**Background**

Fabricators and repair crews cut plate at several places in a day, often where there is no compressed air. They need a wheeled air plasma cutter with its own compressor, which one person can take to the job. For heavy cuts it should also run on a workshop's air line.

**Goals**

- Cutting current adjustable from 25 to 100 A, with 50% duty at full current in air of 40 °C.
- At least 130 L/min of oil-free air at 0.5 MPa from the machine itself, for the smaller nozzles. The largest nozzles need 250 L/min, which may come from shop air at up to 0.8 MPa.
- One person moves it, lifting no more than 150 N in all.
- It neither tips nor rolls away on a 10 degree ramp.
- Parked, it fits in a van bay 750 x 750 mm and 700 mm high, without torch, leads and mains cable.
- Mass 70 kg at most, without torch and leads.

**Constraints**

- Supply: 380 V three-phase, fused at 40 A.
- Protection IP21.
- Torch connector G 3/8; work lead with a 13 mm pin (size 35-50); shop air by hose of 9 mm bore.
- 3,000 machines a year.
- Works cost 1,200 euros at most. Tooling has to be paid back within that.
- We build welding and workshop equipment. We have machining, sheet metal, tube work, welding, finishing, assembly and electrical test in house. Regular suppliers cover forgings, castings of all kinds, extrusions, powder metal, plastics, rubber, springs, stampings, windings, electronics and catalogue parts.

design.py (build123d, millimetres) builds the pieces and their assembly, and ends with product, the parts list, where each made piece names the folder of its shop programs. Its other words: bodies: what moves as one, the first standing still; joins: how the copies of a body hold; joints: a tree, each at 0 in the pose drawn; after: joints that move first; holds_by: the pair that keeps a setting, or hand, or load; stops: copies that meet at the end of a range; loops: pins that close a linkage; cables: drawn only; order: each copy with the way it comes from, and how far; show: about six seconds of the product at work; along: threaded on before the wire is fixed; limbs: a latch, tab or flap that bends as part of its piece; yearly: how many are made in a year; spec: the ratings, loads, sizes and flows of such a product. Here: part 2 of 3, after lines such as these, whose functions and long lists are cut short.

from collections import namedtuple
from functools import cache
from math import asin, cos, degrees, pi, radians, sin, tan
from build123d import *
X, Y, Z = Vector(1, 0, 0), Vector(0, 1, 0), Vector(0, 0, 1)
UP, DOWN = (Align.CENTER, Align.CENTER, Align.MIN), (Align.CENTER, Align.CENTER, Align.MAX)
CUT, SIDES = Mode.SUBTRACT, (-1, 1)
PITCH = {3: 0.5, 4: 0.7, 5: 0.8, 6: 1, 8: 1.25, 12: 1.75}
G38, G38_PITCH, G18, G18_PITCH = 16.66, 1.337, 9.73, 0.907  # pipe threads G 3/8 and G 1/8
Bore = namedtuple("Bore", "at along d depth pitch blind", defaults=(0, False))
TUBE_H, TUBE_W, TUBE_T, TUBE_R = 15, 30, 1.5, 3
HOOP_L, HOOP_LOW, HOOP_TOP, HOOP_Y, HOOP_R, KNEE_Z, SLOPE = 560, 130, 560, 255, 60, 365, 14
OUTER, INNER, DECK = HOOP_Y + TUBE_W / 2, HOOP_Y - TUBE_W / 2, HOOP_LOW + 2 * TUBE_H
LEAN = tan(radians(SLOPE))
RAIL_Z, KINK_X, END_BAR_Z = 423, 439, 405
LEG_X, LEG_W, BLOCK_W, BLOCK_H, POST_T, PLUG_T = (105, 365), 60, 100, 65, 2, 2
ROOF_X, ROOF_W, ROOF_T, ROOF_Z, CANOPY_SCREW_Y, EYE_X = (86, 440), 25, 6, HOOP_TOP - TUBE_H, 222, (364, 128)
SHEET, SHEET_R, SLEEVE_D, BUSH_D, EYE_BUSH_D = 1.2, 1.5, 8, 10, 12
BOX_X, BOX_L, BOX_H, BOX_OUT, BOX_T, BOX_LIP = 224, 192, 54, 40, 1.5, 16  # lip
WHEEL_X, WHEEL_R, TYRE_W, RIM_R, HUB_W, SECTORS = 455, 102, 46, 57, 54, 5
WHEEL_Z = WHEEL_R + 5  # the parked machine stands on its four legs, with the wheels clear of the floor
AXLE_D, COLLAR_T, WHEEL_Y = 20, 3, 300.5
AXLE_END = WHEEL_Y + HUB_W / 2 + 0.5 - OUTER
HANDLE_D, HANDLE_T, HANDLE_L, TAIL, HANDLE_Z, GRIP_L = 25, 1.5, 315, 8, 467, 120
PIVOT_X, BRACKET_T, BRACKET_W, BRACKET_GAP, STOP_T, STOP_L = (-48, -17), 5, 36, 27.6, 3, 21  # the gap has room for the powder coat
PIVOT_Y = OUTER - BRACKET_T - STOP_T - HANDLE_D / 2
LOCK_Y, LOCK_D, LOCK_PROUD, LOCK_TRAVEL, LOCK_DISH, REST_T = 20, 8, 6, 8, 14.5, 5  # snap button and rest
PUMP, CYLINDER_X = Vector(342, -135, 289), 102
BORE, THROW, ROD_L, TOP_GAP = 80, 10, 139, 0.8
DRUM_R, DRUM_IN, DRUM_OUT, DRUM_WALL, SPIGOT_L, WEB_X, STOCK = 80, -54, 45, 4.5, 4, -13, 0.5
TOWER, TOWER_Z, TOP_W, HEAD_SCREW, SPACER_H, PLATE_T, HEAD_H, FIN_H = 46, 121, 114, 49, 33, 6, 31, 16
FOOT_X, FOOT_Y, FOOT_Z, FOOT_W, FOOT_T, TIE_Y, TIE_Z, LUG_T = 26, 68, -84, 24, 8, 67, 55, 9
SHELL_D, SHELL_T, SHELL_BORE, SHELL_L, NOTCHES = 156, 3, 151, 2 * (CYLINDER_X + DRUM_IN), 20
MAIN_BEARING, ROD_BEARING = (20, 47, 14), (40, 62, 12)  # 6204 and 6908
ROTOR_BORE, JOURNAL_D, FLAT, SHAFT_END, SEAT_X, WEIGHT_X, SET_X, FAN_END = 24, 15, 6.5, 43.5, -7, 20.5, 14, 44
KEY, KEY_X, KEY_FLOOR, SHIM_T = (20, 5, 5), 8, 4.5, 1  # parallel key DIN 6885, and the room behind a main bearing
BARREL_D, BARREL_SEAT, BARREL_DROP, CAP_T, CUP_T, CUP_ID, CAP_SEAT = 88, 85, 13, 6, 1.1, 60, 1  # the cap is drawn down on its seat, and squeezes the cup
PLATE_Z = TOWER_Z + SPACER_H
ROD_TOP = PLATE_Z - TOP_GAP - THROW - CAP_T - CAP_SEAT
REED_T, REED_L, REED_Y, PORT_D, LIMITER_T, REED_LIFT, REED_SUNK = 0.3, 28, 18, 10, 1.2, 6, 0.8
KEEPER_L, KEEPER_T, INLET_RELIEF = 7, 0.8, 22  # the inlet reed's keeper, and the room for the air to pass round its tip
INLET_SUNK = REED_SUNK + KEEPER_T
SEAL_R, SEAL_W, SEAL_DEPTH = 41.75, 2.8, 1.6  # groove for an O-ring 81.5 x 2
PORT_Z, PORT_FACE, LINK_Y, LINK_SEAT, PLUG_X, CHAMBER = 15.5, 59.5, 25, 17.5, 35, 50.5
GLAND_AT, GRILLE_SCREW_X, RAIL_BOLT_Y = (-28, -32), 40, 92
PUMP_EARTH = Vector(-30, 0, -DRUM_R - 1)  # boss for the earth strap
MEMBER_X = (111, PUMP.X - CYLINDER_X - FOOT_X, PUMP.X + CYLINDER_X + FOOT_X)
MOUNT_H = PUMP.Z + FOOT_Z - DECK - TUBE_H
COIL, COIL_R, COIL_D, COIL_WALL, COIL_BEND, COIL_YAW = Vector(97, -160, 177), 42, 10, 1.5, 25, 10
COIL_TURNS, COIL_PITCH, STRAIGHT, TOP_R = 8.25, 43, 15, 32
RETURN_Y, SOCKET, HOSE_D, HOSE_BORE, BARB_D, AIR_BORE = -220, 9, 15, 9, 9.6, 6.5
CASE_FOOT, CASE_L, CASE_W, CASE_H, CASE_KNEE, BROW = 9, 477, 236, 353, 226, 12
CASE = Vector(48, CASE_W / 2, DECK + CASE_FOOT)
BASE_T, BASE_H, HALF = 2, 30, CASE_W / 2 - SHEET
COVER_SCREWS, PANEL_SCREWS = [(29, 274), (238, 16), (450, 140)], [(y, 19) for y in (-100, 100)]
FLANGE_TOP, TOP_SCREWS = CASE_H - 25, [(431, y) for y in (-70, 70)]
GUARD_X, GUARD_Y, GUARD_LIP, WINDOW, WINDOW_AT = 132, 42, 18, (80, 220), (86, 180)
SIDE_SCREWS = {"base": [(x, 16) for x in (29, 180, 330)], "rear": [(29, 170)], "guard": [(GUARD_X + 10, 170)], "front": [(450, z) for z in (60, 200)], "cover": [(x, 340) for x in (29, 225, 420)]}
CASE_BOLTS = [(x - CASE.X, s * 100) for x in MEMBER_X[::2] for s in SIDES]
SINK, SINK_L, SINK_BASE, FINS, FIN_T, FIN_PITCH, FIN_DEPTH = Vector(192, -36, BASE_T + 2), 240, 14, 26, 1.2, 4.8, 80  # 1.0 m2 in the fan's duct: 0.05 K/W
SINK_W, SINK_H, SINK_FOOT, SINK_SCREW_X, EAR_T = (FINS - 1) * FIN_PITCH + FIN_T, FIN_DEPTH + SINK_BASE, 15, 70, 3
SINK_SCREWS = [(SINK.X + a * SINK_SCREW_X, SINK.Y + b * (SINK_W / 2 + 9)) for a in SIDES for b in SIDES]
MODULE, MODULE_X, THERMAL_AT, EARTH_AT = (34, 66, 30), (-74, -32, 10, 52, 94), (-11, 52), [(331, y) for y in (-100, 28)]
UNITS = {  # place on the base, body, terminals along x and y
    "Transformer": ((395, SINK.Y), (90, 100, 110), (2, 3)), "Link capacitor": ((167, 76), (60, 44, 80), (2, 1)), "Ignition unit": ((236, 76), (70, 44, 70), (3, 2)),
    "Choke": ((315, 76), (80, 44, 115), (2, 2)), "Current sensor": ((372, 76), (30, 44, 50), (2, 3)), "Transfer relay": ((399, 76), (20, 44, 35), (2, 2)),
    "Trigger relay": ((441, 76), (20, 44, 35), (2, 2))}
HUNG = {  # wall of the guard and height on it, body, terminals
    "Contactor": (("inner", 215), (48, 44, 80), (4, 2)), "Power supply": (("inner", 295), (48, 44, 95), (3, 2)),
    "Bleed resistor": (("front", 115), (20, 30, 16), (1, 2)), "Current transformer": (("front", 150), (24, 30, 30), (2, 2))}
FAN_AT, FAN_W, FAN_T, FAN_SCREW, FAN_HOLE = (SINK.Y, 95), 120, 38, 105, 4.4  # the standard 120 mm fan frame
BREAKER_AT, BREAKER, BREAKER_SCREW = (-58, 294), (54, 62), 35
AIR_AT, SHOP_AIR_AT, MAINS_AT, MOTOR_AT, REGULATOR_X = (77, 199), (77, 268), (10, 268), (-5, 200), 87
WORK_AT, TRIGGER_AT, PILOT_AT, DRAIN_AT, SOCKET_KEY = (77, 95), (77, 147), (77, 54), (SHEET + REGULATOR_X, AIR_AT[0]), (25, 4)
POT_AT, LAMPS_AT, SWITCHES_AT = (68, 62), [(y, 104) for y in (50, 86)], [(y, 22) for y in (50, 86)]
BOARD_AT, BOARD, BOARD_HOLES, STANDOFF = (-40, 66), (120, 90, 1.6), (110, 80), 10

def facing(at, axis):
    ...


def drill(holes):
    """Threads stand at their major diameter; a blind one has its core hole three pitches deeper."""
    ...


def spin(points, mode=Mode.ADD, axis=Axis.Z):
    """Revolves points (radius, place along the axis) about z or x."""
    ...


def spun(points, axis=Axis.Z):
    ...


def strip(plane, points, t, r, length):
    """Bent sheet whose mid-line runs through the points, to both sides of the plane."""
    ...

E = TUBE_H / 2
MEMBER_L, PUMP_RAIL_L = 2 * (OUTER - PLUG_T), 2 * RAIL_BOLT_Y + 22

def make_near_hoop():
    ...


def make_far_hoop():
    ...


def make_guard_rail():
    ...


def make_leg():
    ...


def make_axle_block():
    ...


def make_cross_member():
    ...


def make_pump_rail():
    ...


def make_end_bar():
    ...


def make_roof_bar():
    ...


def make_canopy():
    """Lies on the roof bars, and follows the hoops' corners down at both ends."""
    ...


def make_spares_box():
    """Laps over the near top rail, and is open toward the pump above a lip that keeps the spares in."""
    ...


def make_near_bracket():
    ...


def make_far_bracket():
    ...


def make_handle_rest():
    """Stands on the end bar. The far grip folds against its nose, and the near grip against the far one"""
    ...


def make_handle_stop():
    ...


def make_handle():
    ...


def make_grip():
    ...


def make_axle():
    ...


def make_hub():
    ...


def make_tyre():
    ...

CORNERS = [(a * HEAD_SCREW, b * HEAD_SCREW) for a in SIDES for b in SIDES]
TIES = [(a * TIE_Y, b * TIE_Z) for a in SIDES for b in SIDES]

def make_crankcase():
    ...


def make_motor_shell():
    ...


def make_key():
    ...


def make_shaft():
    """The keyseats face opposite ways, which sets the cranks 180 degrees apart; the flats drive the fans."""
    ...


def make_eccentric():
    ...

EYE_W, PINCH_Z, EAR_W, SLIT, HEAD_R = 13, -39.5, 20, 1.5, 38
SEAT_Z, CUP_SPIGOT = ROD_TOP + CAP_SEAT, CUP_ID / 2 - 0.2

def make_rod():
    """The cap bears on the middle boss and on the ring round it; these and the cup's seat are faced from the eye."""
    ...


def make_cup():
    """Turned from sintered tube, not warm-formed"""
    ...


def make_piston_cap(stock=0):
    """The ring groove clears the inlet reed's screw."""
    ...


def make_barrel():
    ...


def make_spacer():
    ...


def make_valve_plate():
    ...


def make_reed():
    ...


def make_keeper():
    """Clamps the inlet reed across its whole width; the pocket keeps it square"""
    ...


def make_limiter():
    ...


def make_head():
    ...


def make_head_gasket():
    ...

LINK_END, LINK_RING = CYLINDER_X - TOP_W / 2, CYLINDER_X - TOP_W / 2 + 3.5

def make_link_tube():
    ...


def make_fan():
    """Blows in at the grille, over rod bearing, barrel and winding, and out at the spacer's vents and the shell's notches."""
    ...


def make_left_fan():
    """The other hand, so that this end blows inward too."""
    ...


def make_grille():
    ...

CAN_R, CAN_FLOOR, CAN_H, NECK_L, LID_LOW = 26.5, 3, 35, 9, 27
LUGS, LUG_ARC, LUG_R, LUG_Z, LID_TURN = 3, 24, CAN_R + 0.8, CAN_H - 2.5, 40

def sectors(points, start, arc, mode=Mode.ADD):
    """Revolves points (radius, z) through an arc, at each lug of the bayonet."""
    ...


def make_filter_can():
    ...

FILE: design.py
def make_filter_lid():
    """Goes on over the can's lugs, and turns to a stop; each lug clicks over a pip on the way."""
    r, play = LUG_R + 0.15, 2
    with BuildPart() as p:
        spin([(CAN_R + 0.3, LID_LOW), (CAN_R + 0.15, CAN_H), (0, CAN_H), (0, CAN_H + 2), (CAN_R + 2.2, CAN_H + 2), (CAN_R + 2.4, LID_LOW)])
        fillet(p.edges().group_by(Axis.Z)[-1], 1.5)
        sectors([(CAN_R - 1, LID_LOW), (r + 0.1, LID_LOW), (r, LUG_Z - 0.1), (CAN_R - 1, LUG_Z - 0.1)], -LID_TURN - LUG_ARC / 2 - play, LUG_ARC + 2 * play, CUT)
        sectors([(CAN_R - 1, LUG_Z - 0.1), (r, LUG_Z - 0.1), (r - 0.05, CAN_H), (CAN_R - 1, CAN_H)], -LID_TURN - LUG_ARC / 2 - play, LID_TURN + LUG_ARC + 2 * play, CUT)
        with Locations((0, 0, LUG_Z - 0.1)), PolarLocations(LUG_R + 0.7, LUGS, -LUG_ARC / 2 - play):
            Cylinder(1, CAN_H - LUG_Z + 0.1, align=UP)
    return p.part


# ---- Cooling coil
COIL_FOOT = COIL + STRAIGHT * Y
TANGENT = COIL_FOOT + Vector(-COIL_R, 0).rotate(Axis.Z, COIL_YAW)
LEAD_IN = Y.rotate(Axis.Z, COIL_YAW)

RISER = TANGENT - LEAD_IN * ((TANGENT.Y - RETURN_Y) / LEAD_IN.Y)
BULKHEAD = Vector(TUBE_H, RETURN_Y, END_BAR_Z)
COIL_PATH = [BULKHEAD + X, Vector(RISER.X, RETURN_Y, END_BAR_Z), RISER, TANGENT]
COIL_TOP = COIL + (0, -COIL_R, COIL_TURNS * COIL_PITCH)
UNION = COIL_TOP + (STRAIGHT, 2 * TOP_R, 0)


def make_coil():
    """Return leg, a level half turn, the left-hand turns, and a level half turn to the union."""
    with BuildPart() as p:
        with BuildLine() as foot:
            FilletPolyline(COIL_PATH, radius=COIL_BEND)
            ThreePointArc(TANGENT, COIL_FOOT + COIL_R * Y, COIL_FOOT + COIL_R * X)
            Line(COIL_FOOT + COIL_R * X, COIL + COIL_R * X)
        with BuildLine() as turns:
            Helix(COIL_PITCH, COIL_TURNS * COIL_PITCH, COIL_R, center=COIL, lefthand=True)
        with BuildLine() as top:
            start = COIL_TOP - STRAIGHT * X
            Line(COIL_TOP, start)
            ThreePointArc(start, start + (-TOP_R, TOP_R, 0), start + 2 * TOP_R * Y)
            Line(start + 2 * TOP_R * Y, UNION + SOCKET * X)
        for path, at, heading in ((foot, COIL_PATH[0], X), (turns, COIL + COIL_R * X, -Y), (top, COIL_TOP, -X)):
            with BuildSketch(Plane(at, x_dir=Z, z_dir=heading)):
                Circle(COIL_D / 2)
                Circle(COIL_D / 2 - COIL_WALL, mode=CUT)
            sweep(path=path.line, is_frenet=path is turns, clean=False)
    return p.part


# ---- Power source
def rear(y, z, inside=False):
    way = 1 if inside else -1
    return Location(Plane((SHEET * inside, y, z), x_dir=way * Y, z_dir=way * X))


def front(y, z, inside=False):
    return Pos(CASE_L, 0, 0) * Rot(0, 0, 180) * rear(-y, z, inside)


def slope(y, up, inside=False):
    """A place on the sloping panel, so far up from its knee."""
    return Pos(CASE_L, 0, CASE_KNEE) * Rot(0, -SLOPE, 0) * Pos(-CASE_L, 0, 0) * front(y, up, inside)


def ears(size):
    return [(0, s * (size[1] / 2 + 7)) for s in SIDES]


def wall(which, z):
    """A place on the guard, on the side of the electrics."""
    return Location(Plane((90, GUARD_Y, z), x_dir=X, z_dir=-Y) if which == "inner" else Plane((GUARD_X, AIR_AT[0], z), x_dir=Z, z_dir=X))


UNIT_SCREWS = [(x + u, y + v) for (x, y), size, _ in UNITS.values() for u, v in ears(size)]
HUNG_SCREWS = [wall(*at) * Pos(*ear, -SHEET) * Rot(180, 0, 0) for at, size, _ in HUNG.values() for ear in ears(size)]
FAN_SCREWS = [(FAN_AT[0] + a * FAN_SCREW / 2, FAN_AT[1] + b * FAN_SCREW / 2) for a in SIDES for b in SIDES]
BREAKER_SCREWS = [(BREAKER_AT[0] + s * BREAKER_SCREW, BREAKER_AT[1]) for s in SIDES]
GUARD_SCREWS = [(GUARD_Y + 11, z) for z in (60, 310)]
BOARD_SCREWS = [(a * BOARD_HOLES[0] / 2, b * BOARD_HOLES[1] / 2) for a in SIDES for b in SIDES]
BONDS = {"Rear panel": rear(-85, 205, True), "Front panel": front(-60, 212, True), "Side panel": facing((200, HALF, 280), -Y), "Cover": facing((200, -60, CASE_H - SHEET), -Z),
         "Regulator guard": wall("front", 300), "Base": facing((86, -60, 0), -Z)}  # earth studs; the last, underneath, takes the pump's strap
PILOT, CLEAR, SMALL_HOLE, LARGE_HOLE = 3.3, 4.6, 10.3, 20.4  # for tapping screws ST4.2, and for necks M10 and M20


def punch(places, d):
    with Locations(*places):
        Cylinder(d / 2, 8, mode=CUT)


def keyed_holes(places):
    """For sockets that are twisted in use: a notch takes the key on the neck."""
    punch(places, LARGE_HOLE)
    with Locations(*places):
        Box(SOCKET_KEY[0] / 2 + 0.3, SOCKET_KEY[1] + 0.3, 8, align=(Align.MIN, Align.CENTER, Align.CENTER), mode=CUT)


def side_holes(near, far, d=PILOT):
    punch([facing((x, s * HALF, z), Y) for s, points in zip(SIDES, (near, far)) for x, z in points], d)


def side_flanges(plane, depth, length):
    edge = HALF - SHEET / 2
    strip(plane, [(depth, -edge), (SHEET / 2, -edge), (SHEET / 2, edge), (depth, edge)], SHEET, SHEET_R, length)


def make_base():
    t, inset = BASE_T, SHEET + BASE_T / 2
    with BuildPart() as p:
        edge = HALF - t / 2
        strip(Plane.YZ.offset(CASE_L / 2), [(-edge, BASE_H), (-edge, t / 2), (edge, t / 2), (edge, BASE_H)], t, t, CASE_L - 2 * (SHEET + 2 * t))
        strip(Plane.XZ, [(inset, BASE_H), (inset, t / 2), (CASE_L - inset, t / 2), (CASE_L - inset, BASE_H)], t, t, 2 * HALF - 4 * t - 4)
        punch(UNIT_SCREWS + SINK_SCREWS, PILOT)
        punch(CASE_BOLTS, 8.7)
        punch(EARTH_AT, 6)
        punch([DRAIN_AT], 12)
        punch([end(y, z, True) for end in (rear, front) for y, z in PANEL_SCREWS], PILOT)
        side_holes(COVER_SCREWS[1:2], SIDE_SCREWS["base"])
        punch([BONDS["Base"]], 4)
    return p.part


def vents(place, length, rows, columns):
    with BuildSketch() as slots, GridLocations(length + 5, 8, columns, rows):
        SlotOverall(length, 5)
    extrude(place * slots.sketch, SHEET + 1, both=True, mode=CUT)


def make_rear_panel():
    top = CASE_H - SHEET - 0.5
    with BuildPart() as p:
        with Locations((0, 0, 2)):
            Box(SHEET, 2 * (HALF - SHEET - SHEET_R), top - 2, align=(Align.MIN, Align.CENTER, Align.MIN))
        side_flanges(Plane.XY.offset((BASE_H + 1 + FLANGE_TOP) / 2), 40, FLANGE_TOP - BASE_H - 1)
        vents(rear(*FAN_AT), 44, 13, 2)
        with Locations(rear(*BREAKER_AT)):
            Box(BREAKER[0] + 1, BREAKER[1] + 1, 8, mode=CUT)
        punch([rear(*at) for at in PANEL_SCREWS + FAN_SCREWS + BREAKER_SCREWS + GUARD_SCREWS], CLEAR)
        punch([rear(*at) for at in (AIR_AT, SHOP_AIR_AT, MAINS_AT)], LARGE_HOLE)
        keyed_holes([rear(*MOTOR_AT)])
        side_holes(COVER_SCREWS[:1], SIDE_SCREWS["rear"])
        punch([BONDS["Rear panel"]], 4)
    return p.part


def make_front_panel():
    t, knee = SHEET, Pos(CASE_L, 0, CASE_KNEE)
    with BuildPart() as p:
        mid, top = CASE_L - t / 2, CASE_H - 1.5 * t
        bend = CASE_KNEE - t / 2 * tan(radians(SLOPE / 2))
        crest = mid - (top - bend) * LEAN
        strip(Plane.XZ, [(mid, 2), (mid, bend), (crest, top), (crest - 22, top)], t, SHEET_R, 2 * (HALF - t - SHEET_R))
        side_flanges(Plane(knee * Rot(0, 0, 180) * Pos(0, 0, (BASE_H - CASE_KNEE - 3) / 2)), 40, CASE_KNEE - BASE_H - 5)
        vents(front(FAN_AT[0] - 4, 125), 55, 19, 2)  # every bare terminal lies over 50 mm from a slot
        punch([front(*at) for at in PANEL_SCREWS], CLEAR)
        keyed_holes([front(*at) for at in (AIR_AT, WORK_AT, TRIGGER_AT)])
        punch([front(*PILOT_AT), *[slope(*at) for at in (POT_AT, *LAMPS_AT)]], SMALL_HOLE)
        punch([slope(*at) for at in SWITCHES_AT], 6.3)
        punch([(*at, top) for at in TOP_SCREWS], PILOT)
        punch([slope(BOARD_AT[0] + y, BOARD_AT[1] + up) for y, up in BOARD_SCREWS], 4.2)
        side_holes(COVER_SCREWS[2:], SIDE_SCREWS["front"])
        punch([BONDS["Front panel"]], 4)
    return p.part


def case_side(length):
    crest = length - (CASE_H - 4 - CASE_KNEE) * LEAN
    return [(0, 0), (length, 0), (length, CASE_KNEE), (crest, CASE_H - 4), (crest, CASE_H), (0, CASE_H)]


def make_cover():
    """The far side is a panel of its own, screwed to a lip, as a channel so deep won't leave the brake"""
    near, far, top, length = -HALF - SHEET / 2, HALF - SHEET / 2, CASE_H - SHEET / 2, CASE_L + BROW
    with BuildPart() as p:
        strip(Plane.YZ.offset(length / 2), [(near, 0), (near, top), (far, top), (far, FLANGE_TOP + 2)], SHEET, SHEET_R, length)
        with BuildSketch(Plane.XZ):
            Polygon(*case_side(length), align=None)
        extrude(amount=CASE_W, both=True, mode=Mode.INTERSECT)
        side_holes(COVER_SCREWS, [], CLEAR)
        side_holes([], SIDE_SCREWS["cover"])
        punch([(*at, top) for at in TOP_SCREWS], CLEAR)
        punch([BONDS["Cover"]], 4)
    return p.part


def make_side_panel():
    """Comes off through the far hoop; the window opens on the filter-regulator in its guard"""
    with BuildPart() as p:
        with BuildSketch(Plane.XZ.offset(-HALF)):
            Polygon(*case_side(CASE_L)[:4], (0, CASE_H - 4), align=None)
            with Locations(WINDOW_AT):
                RectangleRounded(*WINDOW, 10, mode=CUT)
        extrude(amount=SHEET, dir=Y)
        side_holes([], sum(SIDE_SCREWS.values(), []), CLEAR)
        punch([BONDS["Side panel"]], 4)
    return p.part


def make_regulator_guard():
    """Walls the wet air parts off from the live ones, in the rear corner of the case"""
    t, bend, low, high = SHEET, SHEET + SHEET_R, 2 * BASE_T + 0.5, CASE_H - 2 * SHEET
    x0, x1, y0, y1 = 1.5 * t, GUARD_X - t / 2, GUARD_Y + t / 2, HALF - t / 2
    with BuildPart() as p:
        strip(Plane.XY.offset((low + high) / 2), [(t + bend, y0), (x1, y0), (x1, HALF - bend)], t, SHEET_R, high - low)
        strip(Plane.XY.offset((BASE_H + 1 + FLANGE_TOP) / 2), [(x0, GUARD_Y + GUARD_LIP), (x0, y0), (x1, y0), (x1, y1), (GUARD_X + GUARD_LIP, y1)], t, SHEET_R, FLANGE_TOP - BASE_H - 1)
        punch([rear(*at, True) for at in GUARD_SCREWS], PILOT)
        side_holes([], SIDE_SCREWS["guard"])
        punch(HUNG_SCREWS, CLEAR)
        punch([wall("front", AIR_AT[1])], G38 + 1.3)
        punch([BONDS["Regulator guard"]], 4)
    return p.part


DUCT_X = 5 - SINK_L / 2
DUCT_SCREWS = [(DUCT_X + 11, s * 40) for s in SIDES]
SINK_SIDE_HOLES = [Bore((a * SINK_SCREW_X, b * SINK_W / 2, SINK_H - SINK_BASE / 2), -b * Y, PILOT, 11) for a in SIDES for b in SIDES]
SINK_HOLES = [*[Bore((x, y, SINK_H), -Z, 5, 8.5, PITCH[5], True) for x in MODULE_X for _, y in ears(MODULE)], Bore((*THERMAL_AT, SINK_H), -Z, 4, 7.5, PITCH[4], True),
              *[Bore((*at, SINK_H), -Z, PILOT, 10) for at in DUCT_SCREWS], *SINK_SIDE_HOLES]


def make_heat_sink():
    """Its fins hang down to the floor of the case, which closes their channels."""
    with BuildPart() as p:
        with BuildSketch(Plane.YZ):
            with Locations((0, FIN_DEPTH)):
                Rectangle(SINK_W, SINK_BASE, align=(Align.CENTER, Align.MIN))
            with GridLocations(FIN_PITCH, 0, FINS, 1):
                Rectangle(FIN_T, FIN_DEPTH, align=(Align.CENTER, Align.MIN))
        extrude(amount=SINK_L / 2, both=True)
        drill(SINK_HOLES)
    return p.part


def make_sink_bracket():
    t, side, floor = SHEET, SINK_W / 2, BASE_T - SINK.Z
    with BuildPart() as p:
        strip(Plane.YZ, [(side + t / 2, SINK_H), (side + t / 2, floor + t / 2), (side + SINK_FOOT, floor + t / 2)], t, SHEET_R, 2 * SINK_SCREW_X + 30)
        punch([facing(h.at, Y) for h in SINK_SIDE_HOLES[1::2]], CLEAR)
        punch([(x - SINK.X, y - SINK.Y, floor) for x, y in SINK_SCREWS[1::2]], CLEAR)
    return p.part


def make_fan_duct():
    """A hood over the fan, screwed on the sink, so that the air has to pass between the fins."""
    t, bend, back, face, side, top = SHEET, SHEET + SHEET_R, 6 - SINK.X, DUCT_X, FAN_W / 2 + 2, FAN_AT[1] + FAN_W / 2 + 1.5 - SINK.Z
    with BuildPart() as p:
        strip(Plane.XZ, [(back, top), (face, top), (face, SINK_H + t / 2), (face + 18, SINK_H + t / 2)], t, SHEET_R, 2 * (side - bend))
        strip(Plane.XY.offset((SINK_H + top) / 2), [(back, -side), (face, -side), (face, side), (back, side)], t, SHEET_R, top - SINK_H - 2 * bend - 2)
        with Locations(*[(back, s * side, 3) for s in SIDES]):
            Box(face + t / 2 - bend - back, t, SINK_H + bend, align=(Align.MIN, Align.CENTER, Align.MIN))
        punch([(*at, SINK_H) for at in DUCT_SCREWS], CLEAR)
    return p.part


def make_control_board():
    with BuildPart() as p:
        Box(*BOARD, align=UP)
        punch(BOARD_SCREWS, 3.2)
    return p.part


# ---- Bought parts
def stack(*steps, start=0, bore=0):
    """Rounds (diameter, length) and hexagons (-across flats, length), one on another along z."""
    with BuildPart() as p:
        for d, length in steps:
            with BuildSketch(Plane.XY.offset(start)):
                Circle(d / 2) if d > 0 else RegularPolygon(-d / 2, 6, major_radius=False)
            extrude(amount=length)
            start += length
        if bore:
            Cylinder(bore / 2, 1000, mode=CUT)
    return p.part


@cache
def screw(d, length, head, high, key=0):
    with BuildPart() as p:
        add(stack((d, length), (head, high), start=-length))
        if head > 0:
            fillet(p.edges().group_by(Axis.Z)[-1], 0.45 * high if high < d else 0.5)
            with BuildSketch(Plane.XY.offset(high)):
                if key:
                    RegularPolygon(key / 2, 6, major_radius=False)
                else:
                    Rectangle(d, 0.2 * d)
                    Rectangle(0.2 * d, d)
            extrude(amount=-high / 2, mode=CUT)
    return p.part


def ring(bore, outside, width):
    return stack((outside, width), bore=bore)


def o_ring(bore, cord):
    with BuildPart() as p:
        Torus((bore + cord) / 2, cord / 2)
    return p.part


def bearing_rings(bore, outside, width):
    middle = bore + 0.32 * (outside - bore)
    return ring(bore, middle, width), ring(middle + 0.1, outside, width)


def make_tube_plug(w, h, wall, flange=PLUG_T, bore=0):
    with BuildPart() as p:
        with BuildSketch():
            RectangleRounded(w - 2 * wall + 0.08, h - 2 * wall + 0.08, TUBE_R - wall + 0.04)
        extrude(amount=-7)
        if flange:
            with BuildSketch():
                RectangleRounded(w, h, TUBE_R)
            extrude(amount=flange)
        if bore:
            Cylinder(bore / 2, 20, mode=CUT)
    return p.part


def make_lifting_eye():
    with BuildPart() as p:
        add(stack((8, 13), (20, 5), start=-13))
        with Locations((0, 0, 18.5)):
            Torus(14, 4, rotation=(90, 0, 0))
    return p.part


def make_rubber_mount():
    with BuildPart() as p:
        add(stack((25, MOUNT_H), (6, 10)))
        drill([Bore((0, 0, 0), Z, 6, 8)])
    return p.part


def socketed(part, *holes):
    with BuildPart() as p:
        add(part)
        drill(holes)
    return p.part

def make_elbow():
    with BuildPart() as p:
        add(stack((G38, 9), (-19, 24), start=-9))
        with Locations(facing((0, 0, 14), Y)):
            Cylinder(BARB_D / 2, 32, align=UP)
        drill([Bore((0, 0, -9), Z, 8, 27), Bore((0, 0, 14), Y, AIR_BORE, 32)])
    return p.part


def hose(radius, *points):
    with BuildPart() as p:
        with BuildLine() as path:
            FilletPolyline(points, radius=radius)
        with BuildSketch(Plane(points[0], z_dir=X)):
            Circle(HOSE_D / 2)
            Circle(HOSE_BORE / 2, mode=CUT)
        sweep(path=path.line)
    return p.part


def make_hose_clamp():
    with BuildPart() as p:
        add(ring(HOSE_D - 0.8, HOSE_D + 1.2, 8))
        with Locations((HOSE_D / 2 + 3, 0, 4)):
            Cylinder(3.2, 20, rotation=(90, 0, 0))
    return p.part


CLIP_TURN = 76  # degrees from the coil's right-hand side to the clip
CLIP = COIL + (COIL_R * X).rotate(Axis.Z, -CLIP_TURN) + Z * COIL_PITCH * CLIP_TURN / 360

CLIP_BOLT = Vector(MEMBER_X[0], PUMP.Y - RAIL_BOLT_Y, DECK)


def make_coil_clip(t=0.8):
    """A sprung clip, bent to the coil's slope on assembly; its mouth is drawn closed"""
    way = (-Y).rotate(Axis.Z, -CLIP_TURN) * 2 * pi * COIL_R + Z * COIL_PITCH
    with BuildPart() as p:
        with Locations((MEMBER_X[0], CLIP_BOLT.Y - 8, DECK)):
            Box(16, CLIP.Y - CLIP_BOLT.Y + 8 + t / 2, t, align=(Align.CENTER, Align.MIN, Align.MIN))
        with Locations((CLIP.X + 1, CLIP.Y, DECK)):
            Box(10, t, CLIP.Z - DECK, align=UP)
        with Locations(facing(CLIP, way)):
            Cylinder(COIL_D / 2 + t, 12)
            Cylinder(COIL_D / 2, 20, mode=CUT)
        drill([Bore(CLIP_BOLT, Z, 6.6, t)])
    return p.part


def terminals(size, grid):
    return [Vector((i - (grid[0] - 1) / 2) * size[0] / grid[0], (j - (grid[1] - 1) / 2) * size[1] / grid[1], size[2] + 4) for j in range(grid[1]) for i in range(grid[0])]


def unit(size, grid, hole=CLEAR, ear=EAR_T):
    """An electric unit, drawn as a block with two ears and its terminals on top"""
    with BuildPart() as p:
        Box(*size, align=UP)
        Box(16, size[1] + 26, ear, align=UP)
        with Locations(*terminals(size, grid)):
            Cylinder(4, 4, align=DOWN)
        drill([Bore((*at, 0), Z, hole, ear) for at in ears(size)])
    return p.part


def make_cooling_fan():
    with BuildPart() as p:
        Box(FAN_W, FAN_W, FAN_T, align=UP)
        spin([(26, 0), (58, 0), (58, FAN_T), (26, FAN_T)], CUT)
        with PolarLocations(42, 4):
            Box(36, 5, 5, align=UP)
        drill([Bore((y - FAN_AT[0], z - FAN_AT[1], 0), Z, FAN_HOLE, FAN_T) for y, z in FAN_SCREWS])
    return p.part


BREAKER_BODY = (BREAKER[0], 80, 50)


def make_breaker():
    with BuildPart() as p:
        Box(*BREAKER_BODY, align=UP)
        Box(2 * BREAKER_SCREW + 12, 14, 10, align=UP)
        Box(*BREAKER, 10, align=DOWN)
        with Locations(*terminals(BREAKER_BODY, (3, 2))):
            Cylinder(4, 4, align=DOWN)
        with Locations((0, 0, -7)):
            Cylinder(6.1, BREAKER[0] - 10, rotation=(0, 90, 0), mode=CUT)
        drill([Bore((s * BREAKER_SCREW, 0, 0), Z, PILOT, 10) for s in SIDES])
    return p.part


def make_breaker_lever():
    with BuildPart() as p:
        Cylinder(6, BREAKER[0] - 10.2, rotation=(0, 90, 0))
        Box(BREAKER[0] - 10.2, 4, 20, align=DOWN)
    return p.part


PLUNGER_LIFT, REGULATOR_L, BRANCH_X, BRANCH_L, PUSH_IN, VALVE_NECK, VALVE_L, SWITCH_X = 9, 44, 16, 24, 14, 30, 64, 42


def air_inlet(way, *outlet):
    """A 9 mm hose tail on an M20 neck through the rear panel, with a push-in branch for 10 mm tube."""
    with BuildPart() as p:
        add(stack((BARB_D, 21), (20, 14), (-27, 28), *outlet, start=-35))
        with Locations(facing((0, 0, BRANCH_X), way)):
            Cylinder(9, BRANCH_L, align=UP)
        drill([Bore(BRANCH_X * Z + BRANCH_L * way, -way, 10, PUSH_IN), Bore((0, 0, -35), Z, AIR_BORE, 150 if outlet else 38 + BRANCH_X)])
    return p.part


def make_shuttle_valve():
    """Passes the pump's air or the shop's, and shuts the other side; it is drawn with the shop's side shut"""
    return air_inlet(Y, (20, REGULATOR_X - REGULATOR_L / 2 - 28), (G38, 10))


def make_shop_air_nipple():
    return socketed(air_inlet(-Y), Bore((0, 0, BRANCH_X), -Y, AIR_BORE, BRANCH_L))


REGULATOR_PORTS = [*[Bore((0, 0, s * REGULATOR_L / 2), -s * Z, G38, 11, G38_PITCH) for s in SIDES], Bore((24, 0, 0), -X, G18, 9, G18_PITCH)]
SWITCH_PORT = Bore((-20, 0, SWITCH_X), X, G18, 9, G18_PITCH)


def make_regulator():
    """Bowl below, setting knob on top, and the gauge port toward the window."""
    with BuildPart() as p:
        Cylinder(20, REGULATOR_L)
        with Locations(facing((0, 0, 0), Y)):
            add(stack((8, 8), (36, 60), (39, 40), (30, 35), start=-88))
        with Locations(facing((0, 0, 0), X)):
            Cylinder(9, 24, align=UP)
        drill([Bore((0, 0, -30), Z, AIR_BORE, 60), Bore((0, 0, 0), X, 3, 24), *REGULATOR_PORTS])
    return p.part


def make_valve_body():
    """Its neck passes the guard; the pressure switch's port lies behind the seat, so that it reads the air that reaches the torch."""
    with BuildPart() as p:
        add(stack((G38, VALVE_NECK + 10), (-24, VALVE_L), start=-VALVE_NECK - 10))
        with Locations(facing((0, 0, 20), Y)):
            add(stack((18, 4), (30, 34), start=10))
        with Locations(facing(SWITCH_PORT.at, X)):
            Cylinder(8, 15, align=UP)
        drill([Bore((0, 0, VALVE_L), -Z, AIR_BORE, 120), Bore((0, 0, VALVE_L), -Z, 10, PUSH_IN), Bore((0, -5, 20), Y, 10.1, 30 + PLUNGER_LIFT), SWITCH_PORT, Bore(SWITCH_PORT.at, X, 3, 20)])
    return p.part


def make_lock_spring():
    """A V spring, drawn as a block; its button, in the tube's hole, keeps it in place"""
    with BuildPart() as p:
        Cylinder(HANDLE_D / 2 - HANDLE_T + 0.02, 16, rotation=(90, 0, 0))
        drill([Bore((0, 0, HANDLE_D / 2 + LOCK_PROUD - 16 - LOCK_TRAVEL), Z, LOCK_D + 0.1, 20)])
    return p.part


def make_lock_button():
    top, r = HANDLE_D / 2 + LOCK_PROUD, LOCK_D / 2
    return spun([(0, top - 16), (r, top - 16), (r, top - 2), (r - 2, top), (0, top)])


def make_motor_plug():
    with BuildPart() as p:
        add(stack((16, 6), (24, 20), start=-6))
        with Locations(facing((0, 0, 11), X)):
            Cylinder(8, 26, align=UP)
    return p.part


def make_knob():
    with BuildPart() as p:
        Cone(16, 15, 17, align=UP)
        Cylinder(10, 6.5, align=UP, mode=CUT)
        with BuildSketch():
            Circle(2.99)
            split(bisect_by=Plane.XZ.offset(-1.5), keep=Keep.TOP)
        extrude(amount=14.5, mode=CUT)
    return p.part


def panel_part(*outside, inside=24, bore=0, key=True):
    """A socket or gland with an M20 x 1.5 neck; a key lies in the panel's notch."""
    with BuildPart() as p:
        add(stack((20, inside), *outside, start=-inside))
        if key:
            Box(SOCKET_KEY[0] / 2, SOCKET_KEY[1], SHEET - 0.1, align=(Align.MIN, Align.CENTER, Align.MAX))
        if bore:
            Cylinder(bore / 2, 100, mode=CUT)
    return p.part


# ---- Places
TILT = degrees(asin(THROW / ROD_L))
ENDS = [Pos(PUMP) * Rot(0, 0, turn) * Pos(CYLINDER_X, 0, 0) for turn in (0, 180)]
RODS = [end * Pos(0, THROW, 0) * Rot(TILT, 0, 0) for end in ENDS]
PLATES = [Pos(end.position + PLATE_Z * Z) for end in ENDS]
HEADS = [end * Pos(0, 0, PLATE_Z + PLATE_T) for end in ENDS]
OUTWARD = Rot(0, 90, 0)  # turns z onto x
FLIP = Rot(180, 0, 0)
INLETS = [plate * Pos(-REED_L / 2, -REED_Y, INLET_SUNK) * FLIP for plate in PLATES]
OUTLETS = [plate * Pos(-REED_L / 2, REED_Y, PLATE_T - REED_SUNK) for plate in PLATES]
FILTERS = [facing(head.position + (0, -PORT_FACE, PORT_Z), -Y) for head in HEADS]
PORTS = [Location(Plane(head.position + (0, PORT_FACE, PORT_Z), x_dir=-X, z_dir=Y)) for head in HEADS]
WHEELS = [facing((WHEEL_X, s * WHEEL_Y, WHEEL_Z), s * Y) for s in SIDES]
AXLES = [facing((WHEEL_X, s * OUTER, WHEEL_Z), s * Y) for s in SIDES]
PIVOTS = [Pos(x, s * PIVOT_Y, HANDLE_Z - BRACKET_GAP / 2) for x, s in zip(PIVOT_X, SIDES)]
HANDLES = [pivot * Pos(0, 0, 1.6 + HANDLE_D / 2) * Rot(0, 0, turn) for pivot, turn in zip(PIVOTS, (0, 180))]
FEET = [(x, PUMP.Y + s * FOOT_Y) for x in MEMBER_X[1:] for s in SIDES]
RAIL_BOLTS = [(x, PUMP.Y + s * RAIL_BOLT_Y) for x in MEMBER_X[1:] for s in SIDES]
MEMBER_BOLTS = [(x, s * HOOP_Y) for x in MEMBER_X for s in SIDES]
FRAME_BOLTS = [*[(*at, DECK) for at in MEMBER_BOLTS], *[(*at, DECK + TUBE_H) for at in RAIL_BOLTS]]
ROOF_BOLTS = [(x, s * HOOP_Y, HOOP_TOP) for x in ROOF_X for s in SIDES]
END_BOLTS = [facing((E, s * OUTER, END_BAR_Z), s * Y) for s in SIDES]
C = Pos(CASE)
CASE_BOLT_HEADS = [C * Pos(*at, -CASE_FOOT - TUBE_H) * FLIP for at in CASE_BOLTS]
MODULES = [C * Pos(SINK + (x, 0, SINK_H)) for x in MODULE_X]
BOARD_PLACE = C * slope(*BOARD_AT, True) * Pos(0, 0, STANDOFF - SHEET)
AIR_IN = C * rear(*AIR_AT, True)
REGULATOR, SHOP_AIR = AIR_IN * Pos(0, 0, REGULATOR_X), C * rear(*SHOP_AIR_AT, True)
VALVE = REGULATOR * Pos(0, 0, REGULATOR_L / 2 + VALVE_NECK)
PRESSURE_SWITCH, AIR_TUBE = VALVE * facing(SWITCH_PORT.at, -X), VALVE * Pos(0, 0, VALVE_L - PUSH_IN)
MOTOR_PLUG, STRAP = C * rear(*MOTOR_AT) * Pos(0, 0, 8), ENDS[1] * Pos(PUMP_EARTH) * FLIP
LOCKS = [handle * Pos(0, LOCK_Y, 0) for handle in HANDLES]
STUDS = [C * at * Pos(0, 0, -(BASE_T if panel == "Base" else SHEET)) for panel, at in BONDS.items()]
TOGGLE = C * rear(*BREAKER_AT, True) * Pos(0, 0, -7)
BARBS = [(UNION + 22 * X, X), (PORTS[1].position + (0, 14, 12), Z), (BULKHEAD - 25 * X, -X), (AIR_IN.position - 15 * X, -X)]
TUBE_L = CASE.X + CASE_L - 10 - AIR_TUBE.position.X


def place(name):
    return C * (Pos(*UNITS[name][0], BASE_T) if name in UNITS else wall(*HUNG[name][0]))


def fitted(name):
    return place(name) * (unit(*UNITS[name][1:]) if name in UNITS else unit(*HUNG[name][1:], PILOT, 9))


if __name__ == "__main__":
    st42, nut20, lamp = screw(4.2, 9.5, 8, 3.5), stack((-30, 10), bore=20), stack((10, 20), (14, 3), (8, 2), start=-20)
    main_rings, rod_rings = bearing_rings(*MAIN_BEARING), bearing_rings(*ROD_BEARING)
    copies = lambda part, places: [(at if isinstance(at, Location) else Pos(at)) * part for at in places]
    assembly = Compound(children=[
        Pos(0, -HOOP_Y, 0) * make_near_hoop(),  # Near hoop-1
        Pos(0, HOOP_Y, 0) * make_far_hoop(),  # Far hoop-1
        Pos(0, -HOOP_Y, 0) * make_guard_rail(),  # Guard rail-1
        *copies(make_leg(), [(x, s * HOOP_Y, (HOOP_LOW + PLUG_T) / 2) for x in LEG_X for s in SIDES]),  # Leg
        *copies(make_tube_plug(LEG_W, TUBE_W, POST_T), [Pos(x, s * HOOP_Y, PLUG_T) * FLIP for x in LEG_X for s in SIDES]),  # Leg plug
        *copies(make_axle_block(), [(WHEEL_X, s * HOOP_Y, HOOP_LOW - BLOCK_H / 2) for s in SIDES]),  # Axle block
        *copies(make_axle(), AXLES),  # Axle
        *copies(make_hub(), [wheel * Rot(0, 0, 5) for wheel in WHEELS]),  # Hub
        *copies(make_tyre(), WHEELS),  # Tyre
        *copies(ring(13, 37, 3), [axle * Pos(0, 0, AXLE_END) for axle in AXLES]),  # Wheel washer
        *copies(screw(12, 20, -18, 7.5), [axle * Pos(0, 0, AXLE_END + 3) for axle in AXLES]),  # Wheel bolt
        *copies(make_cross_member(), [(x, 0, DECK - E) for x in MEMBER_X]),  # Cross member
        *copies(make_tube_plug(TUBE_W, TUBE_H, TUBE_T), [Pos(x, s * MEMBER_L / 2, DECK - E) * Rot(-90 * s, 0, 0) for x in MEMBER_X for s in SIDES]),  # Member plug
        *copies(ring(6, BUSH_D, TUBE_H), [*[(*at, HOOP_LOW) for at in MEMBER_BOLTS], *[(*at, DECK - TUBE_H) for at in (*RAIL_BOLTS, tuple(CLIP_BOLT)[:2])]]),  # Weld bush
        *copies(screw(6, 25, -10, 4), FRAME_BOLTS),  # Frame bolt
        *copies(stack((SLEEVE_D, TUBE_H - TUBE_T - 0.2), start=TUBE_T - TUBE_H, bore=6.4), [*FRAME_BOLTS, *ROOF_BOLTS, *CASE_BOLT_HEADS]),  # Sleeve
        *copies(stack((SLEEVE_D, TUBE_W - TUBE_T - 0.2), start=TUBE_T - TUBE_W, bore=6.4), END_BOLTS),  # Long sleeve
        Pos(E, 0, END_BAR_Z) * make_end_bar(),  # End bar-1
        *copies(make_tube_plug(TUBE_H, TUBE_W, TUBE_T, 0, 6), [Pos(E, s * INNER, END_BAR_Z) * Rot(-90 * s, 0, 0) for s in SIDES]),  # Tube insert
        *copies(screw(6, 40, -10, 4), END_BOLTS),  # End bolt
        *copies(make_roof_bar(), [(x, 0, ROOF_Z) for x in ROOF_X]),  # Roof bar
        *copies(screw(6, 22, -10, 4), ROOF_BOLTS),  # Roof bolt
        Pos(0, 0, ROOF_Z) * make_canopy(),  # Canopy-1
        *copies(screw(5, 8, 9.5, 3.7), [(x, s * CANOPY_SCREW_Y, ROOF_Z + SHEET) for x in ROOF_X for s in SIDES]),  # Canopy screw
        *copies(ring(8, EYE_BUSH_D, TUBE_H), [(x, s * HOOP_Y, HOOP_TOP - TUBE_H) for x, s in zip(EYE_X, SIDES)]),  # Eye nut
        *copies(make_lifting_eye(), [(x, s * HOOP_Y, HOOP_TOP) for x, s in zip(EYE_X, SIDES)]),  # Lifting eye
        Pos(BOX_X, -OUTER, HOOP_TOP) * make_spares_box(),  # Spares box-1
        Pos(0, -OUTER, HANDLE_Z) * make_near_bracket(),  # Near bracket-1
        Pos(0, OUTER, HANDLE_Z) * FLIP * make_far_bracket(),  # Far bracket-1
        *copies(make_handle_stop(), [Pos(x - 10 - STOP_L / 2, s * (OUTER - BRACKET_T), HANDLE_Z) * Rot(90 * s, 0, 0) for x, s in zip(PIVOT_X, SIDES)]),  # Handle stop
        *copies(make_handle(), HANDLES),  # Handle
        *copies(make_lock_spring(), LOCKS),  # Lock spring
        *copies(make_lock_button(), LOCKS),  # Lock button
        Pos(0, 0, END_BAR_Z + TUBE_W / 2) * make_handle_rest(),  # Handle rest-1
        *copies(make_grip(), [handle * facing((0, HANDLE_L, 0), Y) for handle in HANDLES]),  # Grip
        *copies(ring(6.4, 12, 1.6), PIVOTS),  # Nylon washer
        *copies(ring(6.4, 12, 0.5), [pivot * Pos(0, 0, 1.85 + HANDLE_D) for pivot in PIVOTS]),  # Wave washer
        *copies(screw(6, 45, -10, 4), [pivot * Pos(0, 0, BRACKET_GAP + BRACKET_T) for pivot in PIVOTS]),  # Pivot bolt
        *copies(stack((-10, 5.2), (9, 1.8), bore=6), [pivot * Pos(0, 0, -BRACKET_T) * FLIP for pivot in PIVOTS]),  # Pivot nut

        *copies(make_pump_rail(), [(x, PUMP.Y, DECK + E) for x in MEMBER_X[1:]]),  # Pump rail
        *copies(make_rubber_mount(), [(*at, DECK + TUBE_H) for at in FEET]),  # Rubber mount
        *copies(screw(6, 8, 10, 6, 5), [Pos(*at, DECK + TUBE_H - TUBE_T) * FLIP for at in FEET]),  # Mount screw
        *copies(make_crankcase(), ENDS),  # Crankcase
        Pos(PUMP) * OUTWARD * make_motor_shell(),  # Motor shell-1
        Pos(PUMP) * OUTWARD * stack((134, 27), (SHELL_BORE + 0.09, 70), (134, 27), start=-62, bore=90.8),  # Stator-1
        Pos(PUMP) * OUTWARD * stack((90, 70), start=-35, bore=ROTOR_BORE),  # Rotor-1
        Pos(PUMP) * make_shaft(),  # Shaft-1
        *copies(stack((5, 130), start=-130), [facing(PUMP + (65, y, z), X) for y, z in TIES]),  # Tie rod
        *copies(stack((-8, 4.7), (7.5, 1.5), bore=5), [facing(PUMP + (s * (SHELL_L / 2 + LUG_T), y, z), s * X) for s in SIDES for y, z in TIES]),  # Tie nut
        *copies(main_rings[0], [end * facing((WEB_X - SHIM_T, 0, 0), -X) for end in ENDS]),  # Main inner ring
        *copies(main_rings[1], [end * facing((WEB_X - SHIM_T, 0, 0), -X) for end in ENDS]),  # Main outer ring
        ENDS[0] * facing((WEB_X, 0, 0), -X) * ring(37, 46.8, SHIM_T),  # Bearing shim-1
        ENDS[1] * facing((WEB_X, 0, 0), -X) * ring(37, 46.8, SHIM_T),  # Bearing spring-1

        *copies(make_eccentric(), [end * OUTWARD for end in ENDS]),  # Eccentric
        *copies(make_key(), ENDS),  # Key
        *copies(stack((8, 16), start=-16), [end * facing((SET_X, KEY_FLOOR + KEY[2] + 16, 0), Y) for end in ENDS]),  # Set screw
        *copies(rod_rings[0], [rod * facing((-ROD_BEARING[2] / 2, 0, 0), X) for rod in RODS]),  # Rod inner ring
        *copies(rod_rings[1], [rod * facing((-ROD_BEARING[2] / 2, 0, 0), X) for rod in RODS]),  # Rod outer ring
        *copies(make_rod(), RODS),  # Rod

        *copies(screw(5, 20, 8.5, 5, 4), [rod * facing((0, -EAR_W / 2, PINCH_Z), -Y) for rod in RODS]),  # Pinch screw
        *copies(make_cup(), [rod * Pos(0, 0, ROD_TOP) for rod in RODS]),  # Cup
        *copies(make_piston_cap(), [rod * Pos(0, 0, SEAT_Z) for rod in RODS]),  # Piston cap
        *copies(spun([(0, 0), (6.7, 0), (3, -3.7), (3, -16), (0, -16)]), [rod * Pos(0, 0, SEAT_Z + CAP_T - 0.28) for rod in RODS]),  # Cap screw
        *copies(make_barrel(), [end * Pos(0, 0, TOWER_Z) for end in ENDS]),  # Barrel
        *copies(make_spacer(), [end * Pos(0, 0, TOWER_Z) for end in ENDS]),  # Spacer
        *copies(o_ring(2 * SEAL_R - 2, 2), [plate * Pos(0, 0, SEAL_DEPTH / 2) for plate in PLATES]),  # Barrel seal
        *copies(make_valve_plate(), PLATES),  # Valve plate
        *copies(make_reed(), INLETS + OUTLETS),  # Reed
        *copies(make_keeper(), [at * Pos(0, 0, REED_T) for at in INLETS]),  # Keeper
        *copies(make_limiter(), [at * Pos(0, 0, REED_T) for at in OUTLETS]),  # Limiter
        *copies(screw(3, 6, 5.7, 1.65, 2), [*[at * Pos(0, 0, REED_T + KEEPER_T) for at in INLETS], *[at * Pos(0, 0, REED_T + LIMITER_T) for at in OUTLETS]]),  # Reed screw
        *copies(make_head_gasket(), [head * Pos(0, 0, -0.25) for head in HEADS]),  # Head gasket
        *copies(make_head(), HEADS),  # Head
        *copies(screw(6, 80, 10, 6, 5), [head * Pos(*at, HEAD_H) for head in HEADS for at in CORNERS]),  # Head screw
        *copies(screw(6, 6, -10, 4), [head * facing((PLUG_X, s * (TOP_W / 2 - 0.2), HEAD_H - 9), s * Y) for head in HEADS for s in SIDES]),  # Port plug
        *copies(make_link_tube(), [facing(PUMP + (0, s * LINK_Y, PLATE_Z + PLATE_T + PORT_Z), X) for s in SIDES]),  # Link tube
        *copies(o_ring(15, 1.5), [facing(PUMP + (a * LINK_RING, s * LINK_Y, PLATE_Z + PLATE_T + PORT_Z), X) for s in SIDES for a in SIDES]),  # Link seal
        *copies(make_filter_can(), FILTERS),  # Filter can
        *copies(ring(18, 36, CAN_H - CAN_FLOOR - 1.5), [at * Pos(0, 0, CAN_FLOOR + 2.5) for at in FILTERS]),  # Filter element
        *copies(make_filter_lid(), FILTERS),  # Filter lid
        ENDS[0] * OUTWARD * make_fan(),  # Fan-1
        ENDS[1] * OUTWARD * make_left_fan(),  # Left fan-1
        *copies(ring(5.5, 18, 2), [end * facing((FAN_END, 0, 0), X) for end in ENDS]),  # Fan washer
        *copies(screw(5, 12, 8.5, 5, 4), [end * facing((FAN_END + 2, 0, 0), X) for end in ENDS]),  # Fan screw
        *copies(make_grille(), [end * Pos(DRUM_OUT, 0, 0) * OUTWARD for end in ENDS]),  # Grille
        *copies(screw(4, 10, 8, 3.1), [end * facing((GRILLE_SCREW_X, s * (DRUM_R + 1), 0), s * Y) for end in ENDS for s in SIDES]),  # Grille screw
        ENDS[0] * facing((GLAND_AT[0], 3.5 - DRUM_R, GLAND_AT[1]), -Y) * stack((16, 8), (21, 2), (5, 0.8), start=-8),  # Blanking plug-1
        ENDS[1] * facing((GLAND_AT[0], 3.5 - DRUM_R, GLAND_AT[1]), -Y) * stack((16, 8), (-19, 3.5), (20, 21.5), start=-8, bore=9),  # Motor gland-1
        STRAP * ring(5.3, 10, 2),  # Strap lug-1
        STRAP * Pos(0, 0, 2) * screw(5, 10, 9.5, 3.7),  # Strap screw-1

        PORTS[0] * socketed(stack((G38, 9), (-19, 8), (15, 24), (4, 8), start=-9), Bore((0, 0, -9), Z, 6, 14)),  # Relief valve-1
        PORTS[1] * make_elbow(),  # Elbow-1
        hose(30, BARBS[0][0], UNION + 70 * X, (BARBS[1][0].X, BARBS[1][0].Y, UNION.Z), BARBS[1][0]),  # Outlet hose-1
        facing(UNION, X) * socketed(stack((-17, 21), (BARB_D, 21), bore=AIR_BORE), Bore((0, 0, 0), Z, COIL_D, SOCKET)),  # Union-1
        make_coil(),  # Coil-1
        make_coil_clip(),  # Coil clip-1
        Pos(CLIP_BOLT + 0.8 * Z) * screw(6, 12, -10, 4),  # Clip bolt-1
        facing(BULKHEAD, -X) * socketed(stack((-22, 1 + SOCKET), (16, 24), (BARB_D, 21), start=-1 - SOCKET, bore=AIR_BORE), Bore((0, 0, -1), -Z, COIL_D, SOCKET)),  # Bulkhead fitting-1
        facing(BULKHEAD - TUBE_H * X, -X) * stack((-24, 8), bore=16),  # Bulkhead nut-1
        hose(55, BARBS[2][0], BULKHEAD - 92 * X, (-116, -110, 375), AIR_IN.position - 88 * X, BARBS[3][0]),  # Air hose-1
        *copies(make_hose_clamp(), [facing(at + 3 * way, way) * Rot(0, 0, turn) for (at, way), turn in zip(BARBS, (-90, 0, 90, 90))]),  # Hose clamp
        AIR_IN * make_shuttle_valve(),  # Shuttle valve-1
        SHOP_AIR * make_shop_air_nipple(),  # Shop air nipple-1
        AIR_IN * facing((0, BRANCH_L - PUSH_IN, BRANCH_X), Y) * ring(7, 10.05, SHOP_AIR_AT[1] - AIR_AT[1] - 2 * (BRANCH_L - PUSH_IN)),  # Shop air tube-1
        REGULATOR * make_regulator(),  # Regulator-1
        REGULATOR * facing(REGULATOR_PORTS[2].at, X) * stack((G18, 7), (-12, 7), (40, 20), start=-7),  # Gauge-1
        VALVE * make_valve_body(),  # Valve body-1
        VALVE * facing((0, -5, 20), Y) * stack((10, 30)),  # Valve plunger-1
        AIR_TUBE * ring(7, 10.05, TUBE_L),  # Air tube-1
        C * Pos(*DRAIN_AT, -8) * ring(7.5, 11, AIR_AT[1] - 72),  # Drain tube-1
        PRESSURE_SWITCH * stack((G18, 7), (-24, 8), (22, 25), start=-7),  # Pressure switch-1
        C * front(*AIR_AT) * socketed(panel_part((34, 8), (24, 14), bore=AIR_BORE), Bore((0, 0, -24), Z, 10, 14), Bore((0, 0, 22), -Z, G38, 11)),  # Torch connector-1

        *copies(ring(6.6, 20, CASE_FOOT), [C * Pos(*at, -CASE_FOOT) for at in CASE_BOLTS]),  # Case foot
        *copies(screw(6, 30, -10, 4), CASE_BOLT_HEADS),  # Case bolt
        C * make_base(),  # Base-1
        *copies(stack((8.7, 0.9), (11, 4), start=-0.9, bore=6), [C * Pos(*at, BASE_T) for at in CASE_BOLTS]),  # Clinch nut
        *copies(stack((6, 20)), [C * Pos(*at) for at in EARTH_AT]),  # Earth stud
        *copies(ring(6.4, 12, 2), [C * Pos(*at, BASE_T) for at in EARTH_AT]),  # Earth lug
        *copies(stack((-10, 5.2), bore=6), [C * Pos(*at, BASE_T + 2) for at in EARTH_AT]),  # Earth nut
        *copies(stack((4, 12)), STUDS),  # Bonding stud
        *copies(ring(4.3, 8, 2), [C * at for at in BONDS.values()]),  # Bonding lug
        *copies(stack((-7, 3.2), bore=4), [C * at * Pos(0, 0, 2) for at in BONDS.values()]),  # Bonding nut
        C * make_rear_panel(),  # Rear panel-1
        C * make_front_panel(),  # Front panel-1
        C * make_side_panel(),  # Side panel-1
        C * make_cover(),  # Cover-1
        C * make_regulator_guard(),  # Regulator guard-1
        *copies(st42, [C * at for at in (*[facing((x, -CASE_W / 2, z), -Y) for x, z in COVER_SCREWS], *[Pos(*at, CASE_H) for at in TOP_SCREWS],
                                         *[facing((x, CASE_W / 2, z), Y) for x, z in sum(SIDE_SCREWS.values(), [])])]),  # Cover screw
        *copies(st42, [C * at for at in (*[rear(*at) for at in PANEL_SCREWS + BREAKER_SCREWS], *[front(*at) for at in PANEL_SCREWS], *[rear(*at) for at in GUARD_SCREWS])]),  # Panel screw
        *copies(st42, [*[C * Pos(*at, BASE_T + EAR_T) for at in UNIT_SCREWS], *[C * Pos(*at, BASE_T + SHEET) for at in SINK_SCREWS]]),  # Base screw
        *copies(st42, [C * at for at in HUNG_SCREWS]),  # Guard screw
        *copies(st42, [C * Pos(SINK) * facing(h.at, -h.along) * Pos(0, 0, SHEET) for h in SINK_HOLES if h.d == PILOT]),  # Sink screw
        C * Pos(SINK) * make_heat_sink(),  # Heat sink-1
        *copies(make_sink_bracket(), [C * Pos(SINK) * Rot(0, 0, turn) for turn in (180, 0)]),  # Sink bracket
        C * Pos(SINK) * make_fan_duct(),  # Fan duct-1
        MODULES[0] * unit(MODULE, (2, 3), 5.5),  # Input bridge-1
        *copies(unit(MODULE, (2, 3), 5.5), MODULES[1:3]),  # IGBT module
        *copies(unit(MODULE, (1, 3), 5.5), MODULES[3:]),  # Diode module
        *copies(screw(5, 10, 8.5, 5, 4), [module * Pos(*at, EAR_T) for module in MODULES for at in ears(MODULE)]),  # Module screw
        C * Pos(SINK + (*THERMAL_AT, SINK_H)) * stack((4, 6), (-12, 12), start=-6),  # Thermal switch-1
        fitted("Transformer"),  # Transformer-1
        fitted("Link capacitor"),  # Link capacitor-1
        fitted("Ignition unit"),  # Ignition unit-1
        fitted("Choke"),  # Choke-1
        fitted("Current sensor"),  # Current sensor-1
        fitted("Transfer relay"),  # Transfer relay-1
        fitted("Trigger relay"),  # Trigger relay-1
        fitted("Contactor"),  # Contactor-1
        fitted("Power supply"),  # Power supply-1
        fitted("Bleed resistor"),  # Bleed resistor-1
        fitted("Current transformer"),  # Current transformer-1
        C * rear(*FAN_AT, True) * make_cooling_fan(),  # Cooling fan-1
        *copies(screw(4, 45, 8, 3.1), [C * rear(*at) for at in FAN_SCREWS]),  # Cooling fan screw
        *copies(stack((-7, 3.2), (6.6, 1.8), bore=4), [C * rear(*at, True) * Pos(0, 0, FAN_T) for at in FAN_SCREWS]),  # Cooling fan nut
        C * rear(*BREAKER_AT, True) * make_breaker(),  # Breaker-1
        TOGGLE * Rot(-25, 0, 0) * make_breaker_lever(),  # Breaker lever-1
        C * rear(*MAINS_AT) * panel_part((-24, 5), (24, 14), inside=12, bore=14, key=False),  # Cable gland-1
        C * rear(*MOTOR_AT) * socketed(panel_part((28, 8), inside=16), Bore((0, 0, 8), -Z, 16, 8)),  # Motor socket-1
        MOTOR_PLUG * make_motor_plug(),  # Motor plug-1
        C * front(*PILOT_AT) * stack((10, 18), (20, 6), (16, 14), start=-18),  # Pilot post-1
        C * front(*WORK_AT) * socketed(panel_part((36, 18)), Bore((0, 0, 18), -Z, 13, 28)),  # Work socket-1
        C * front(*TRIGGER_AT) * socketed(panel_part((28, 8)), Bore((0, 0, 8), -Z, 14, 10)),  # Trigger socket-1
        *copies(nut20, [C * at for at in (rear(*AIR_AT), rear(*SHOP_AIR_AT), rear(*MAINS_AT, True), rear(*MOTOR_AT, True), *[front(*at, True) for at in (AIR_AT, WORK_AT, TRIGGER_AT)])]),  # Lock nut
        *copies(ring(3, 4.2, STANDOFF), [BOARD_PLACE * Pos(*at, -STANDOFF) for at in BOARD_SCREWS]),  # Standoff
        BOARD_PLACE * make_control_board(),  # Control board-1
        *copies(screw(3, 6, 5.6, 2.4), [BOARD_PLACE * Pos(*at, BOARD[2]) for at in BOARD_SCREWS]),  # Board screw
        C * slope(*POT_AT) * socketed(stack((24, 12), (10, 8), start=-12 - SHEET), Bore((0, 0, 8), -Z, 6.1, 14)),  # Potentiometer-1
        C * slope(*POT_AT) * split(stack((6, 22.5), start=-6), Plane.XZ.offset(-1.5), Keep.TOP),  # Potentiometer shaft-1
        C * slope(*POT_AT) * Pos(0, 0, 2) * make_knob(),  # Knob-1
        C * slope(*LAMPS_AT[0]) * lamp,  # Lamp-1
        C * slope(*LAMPS_AT[1]) * lamp,  # Fault lamp-1
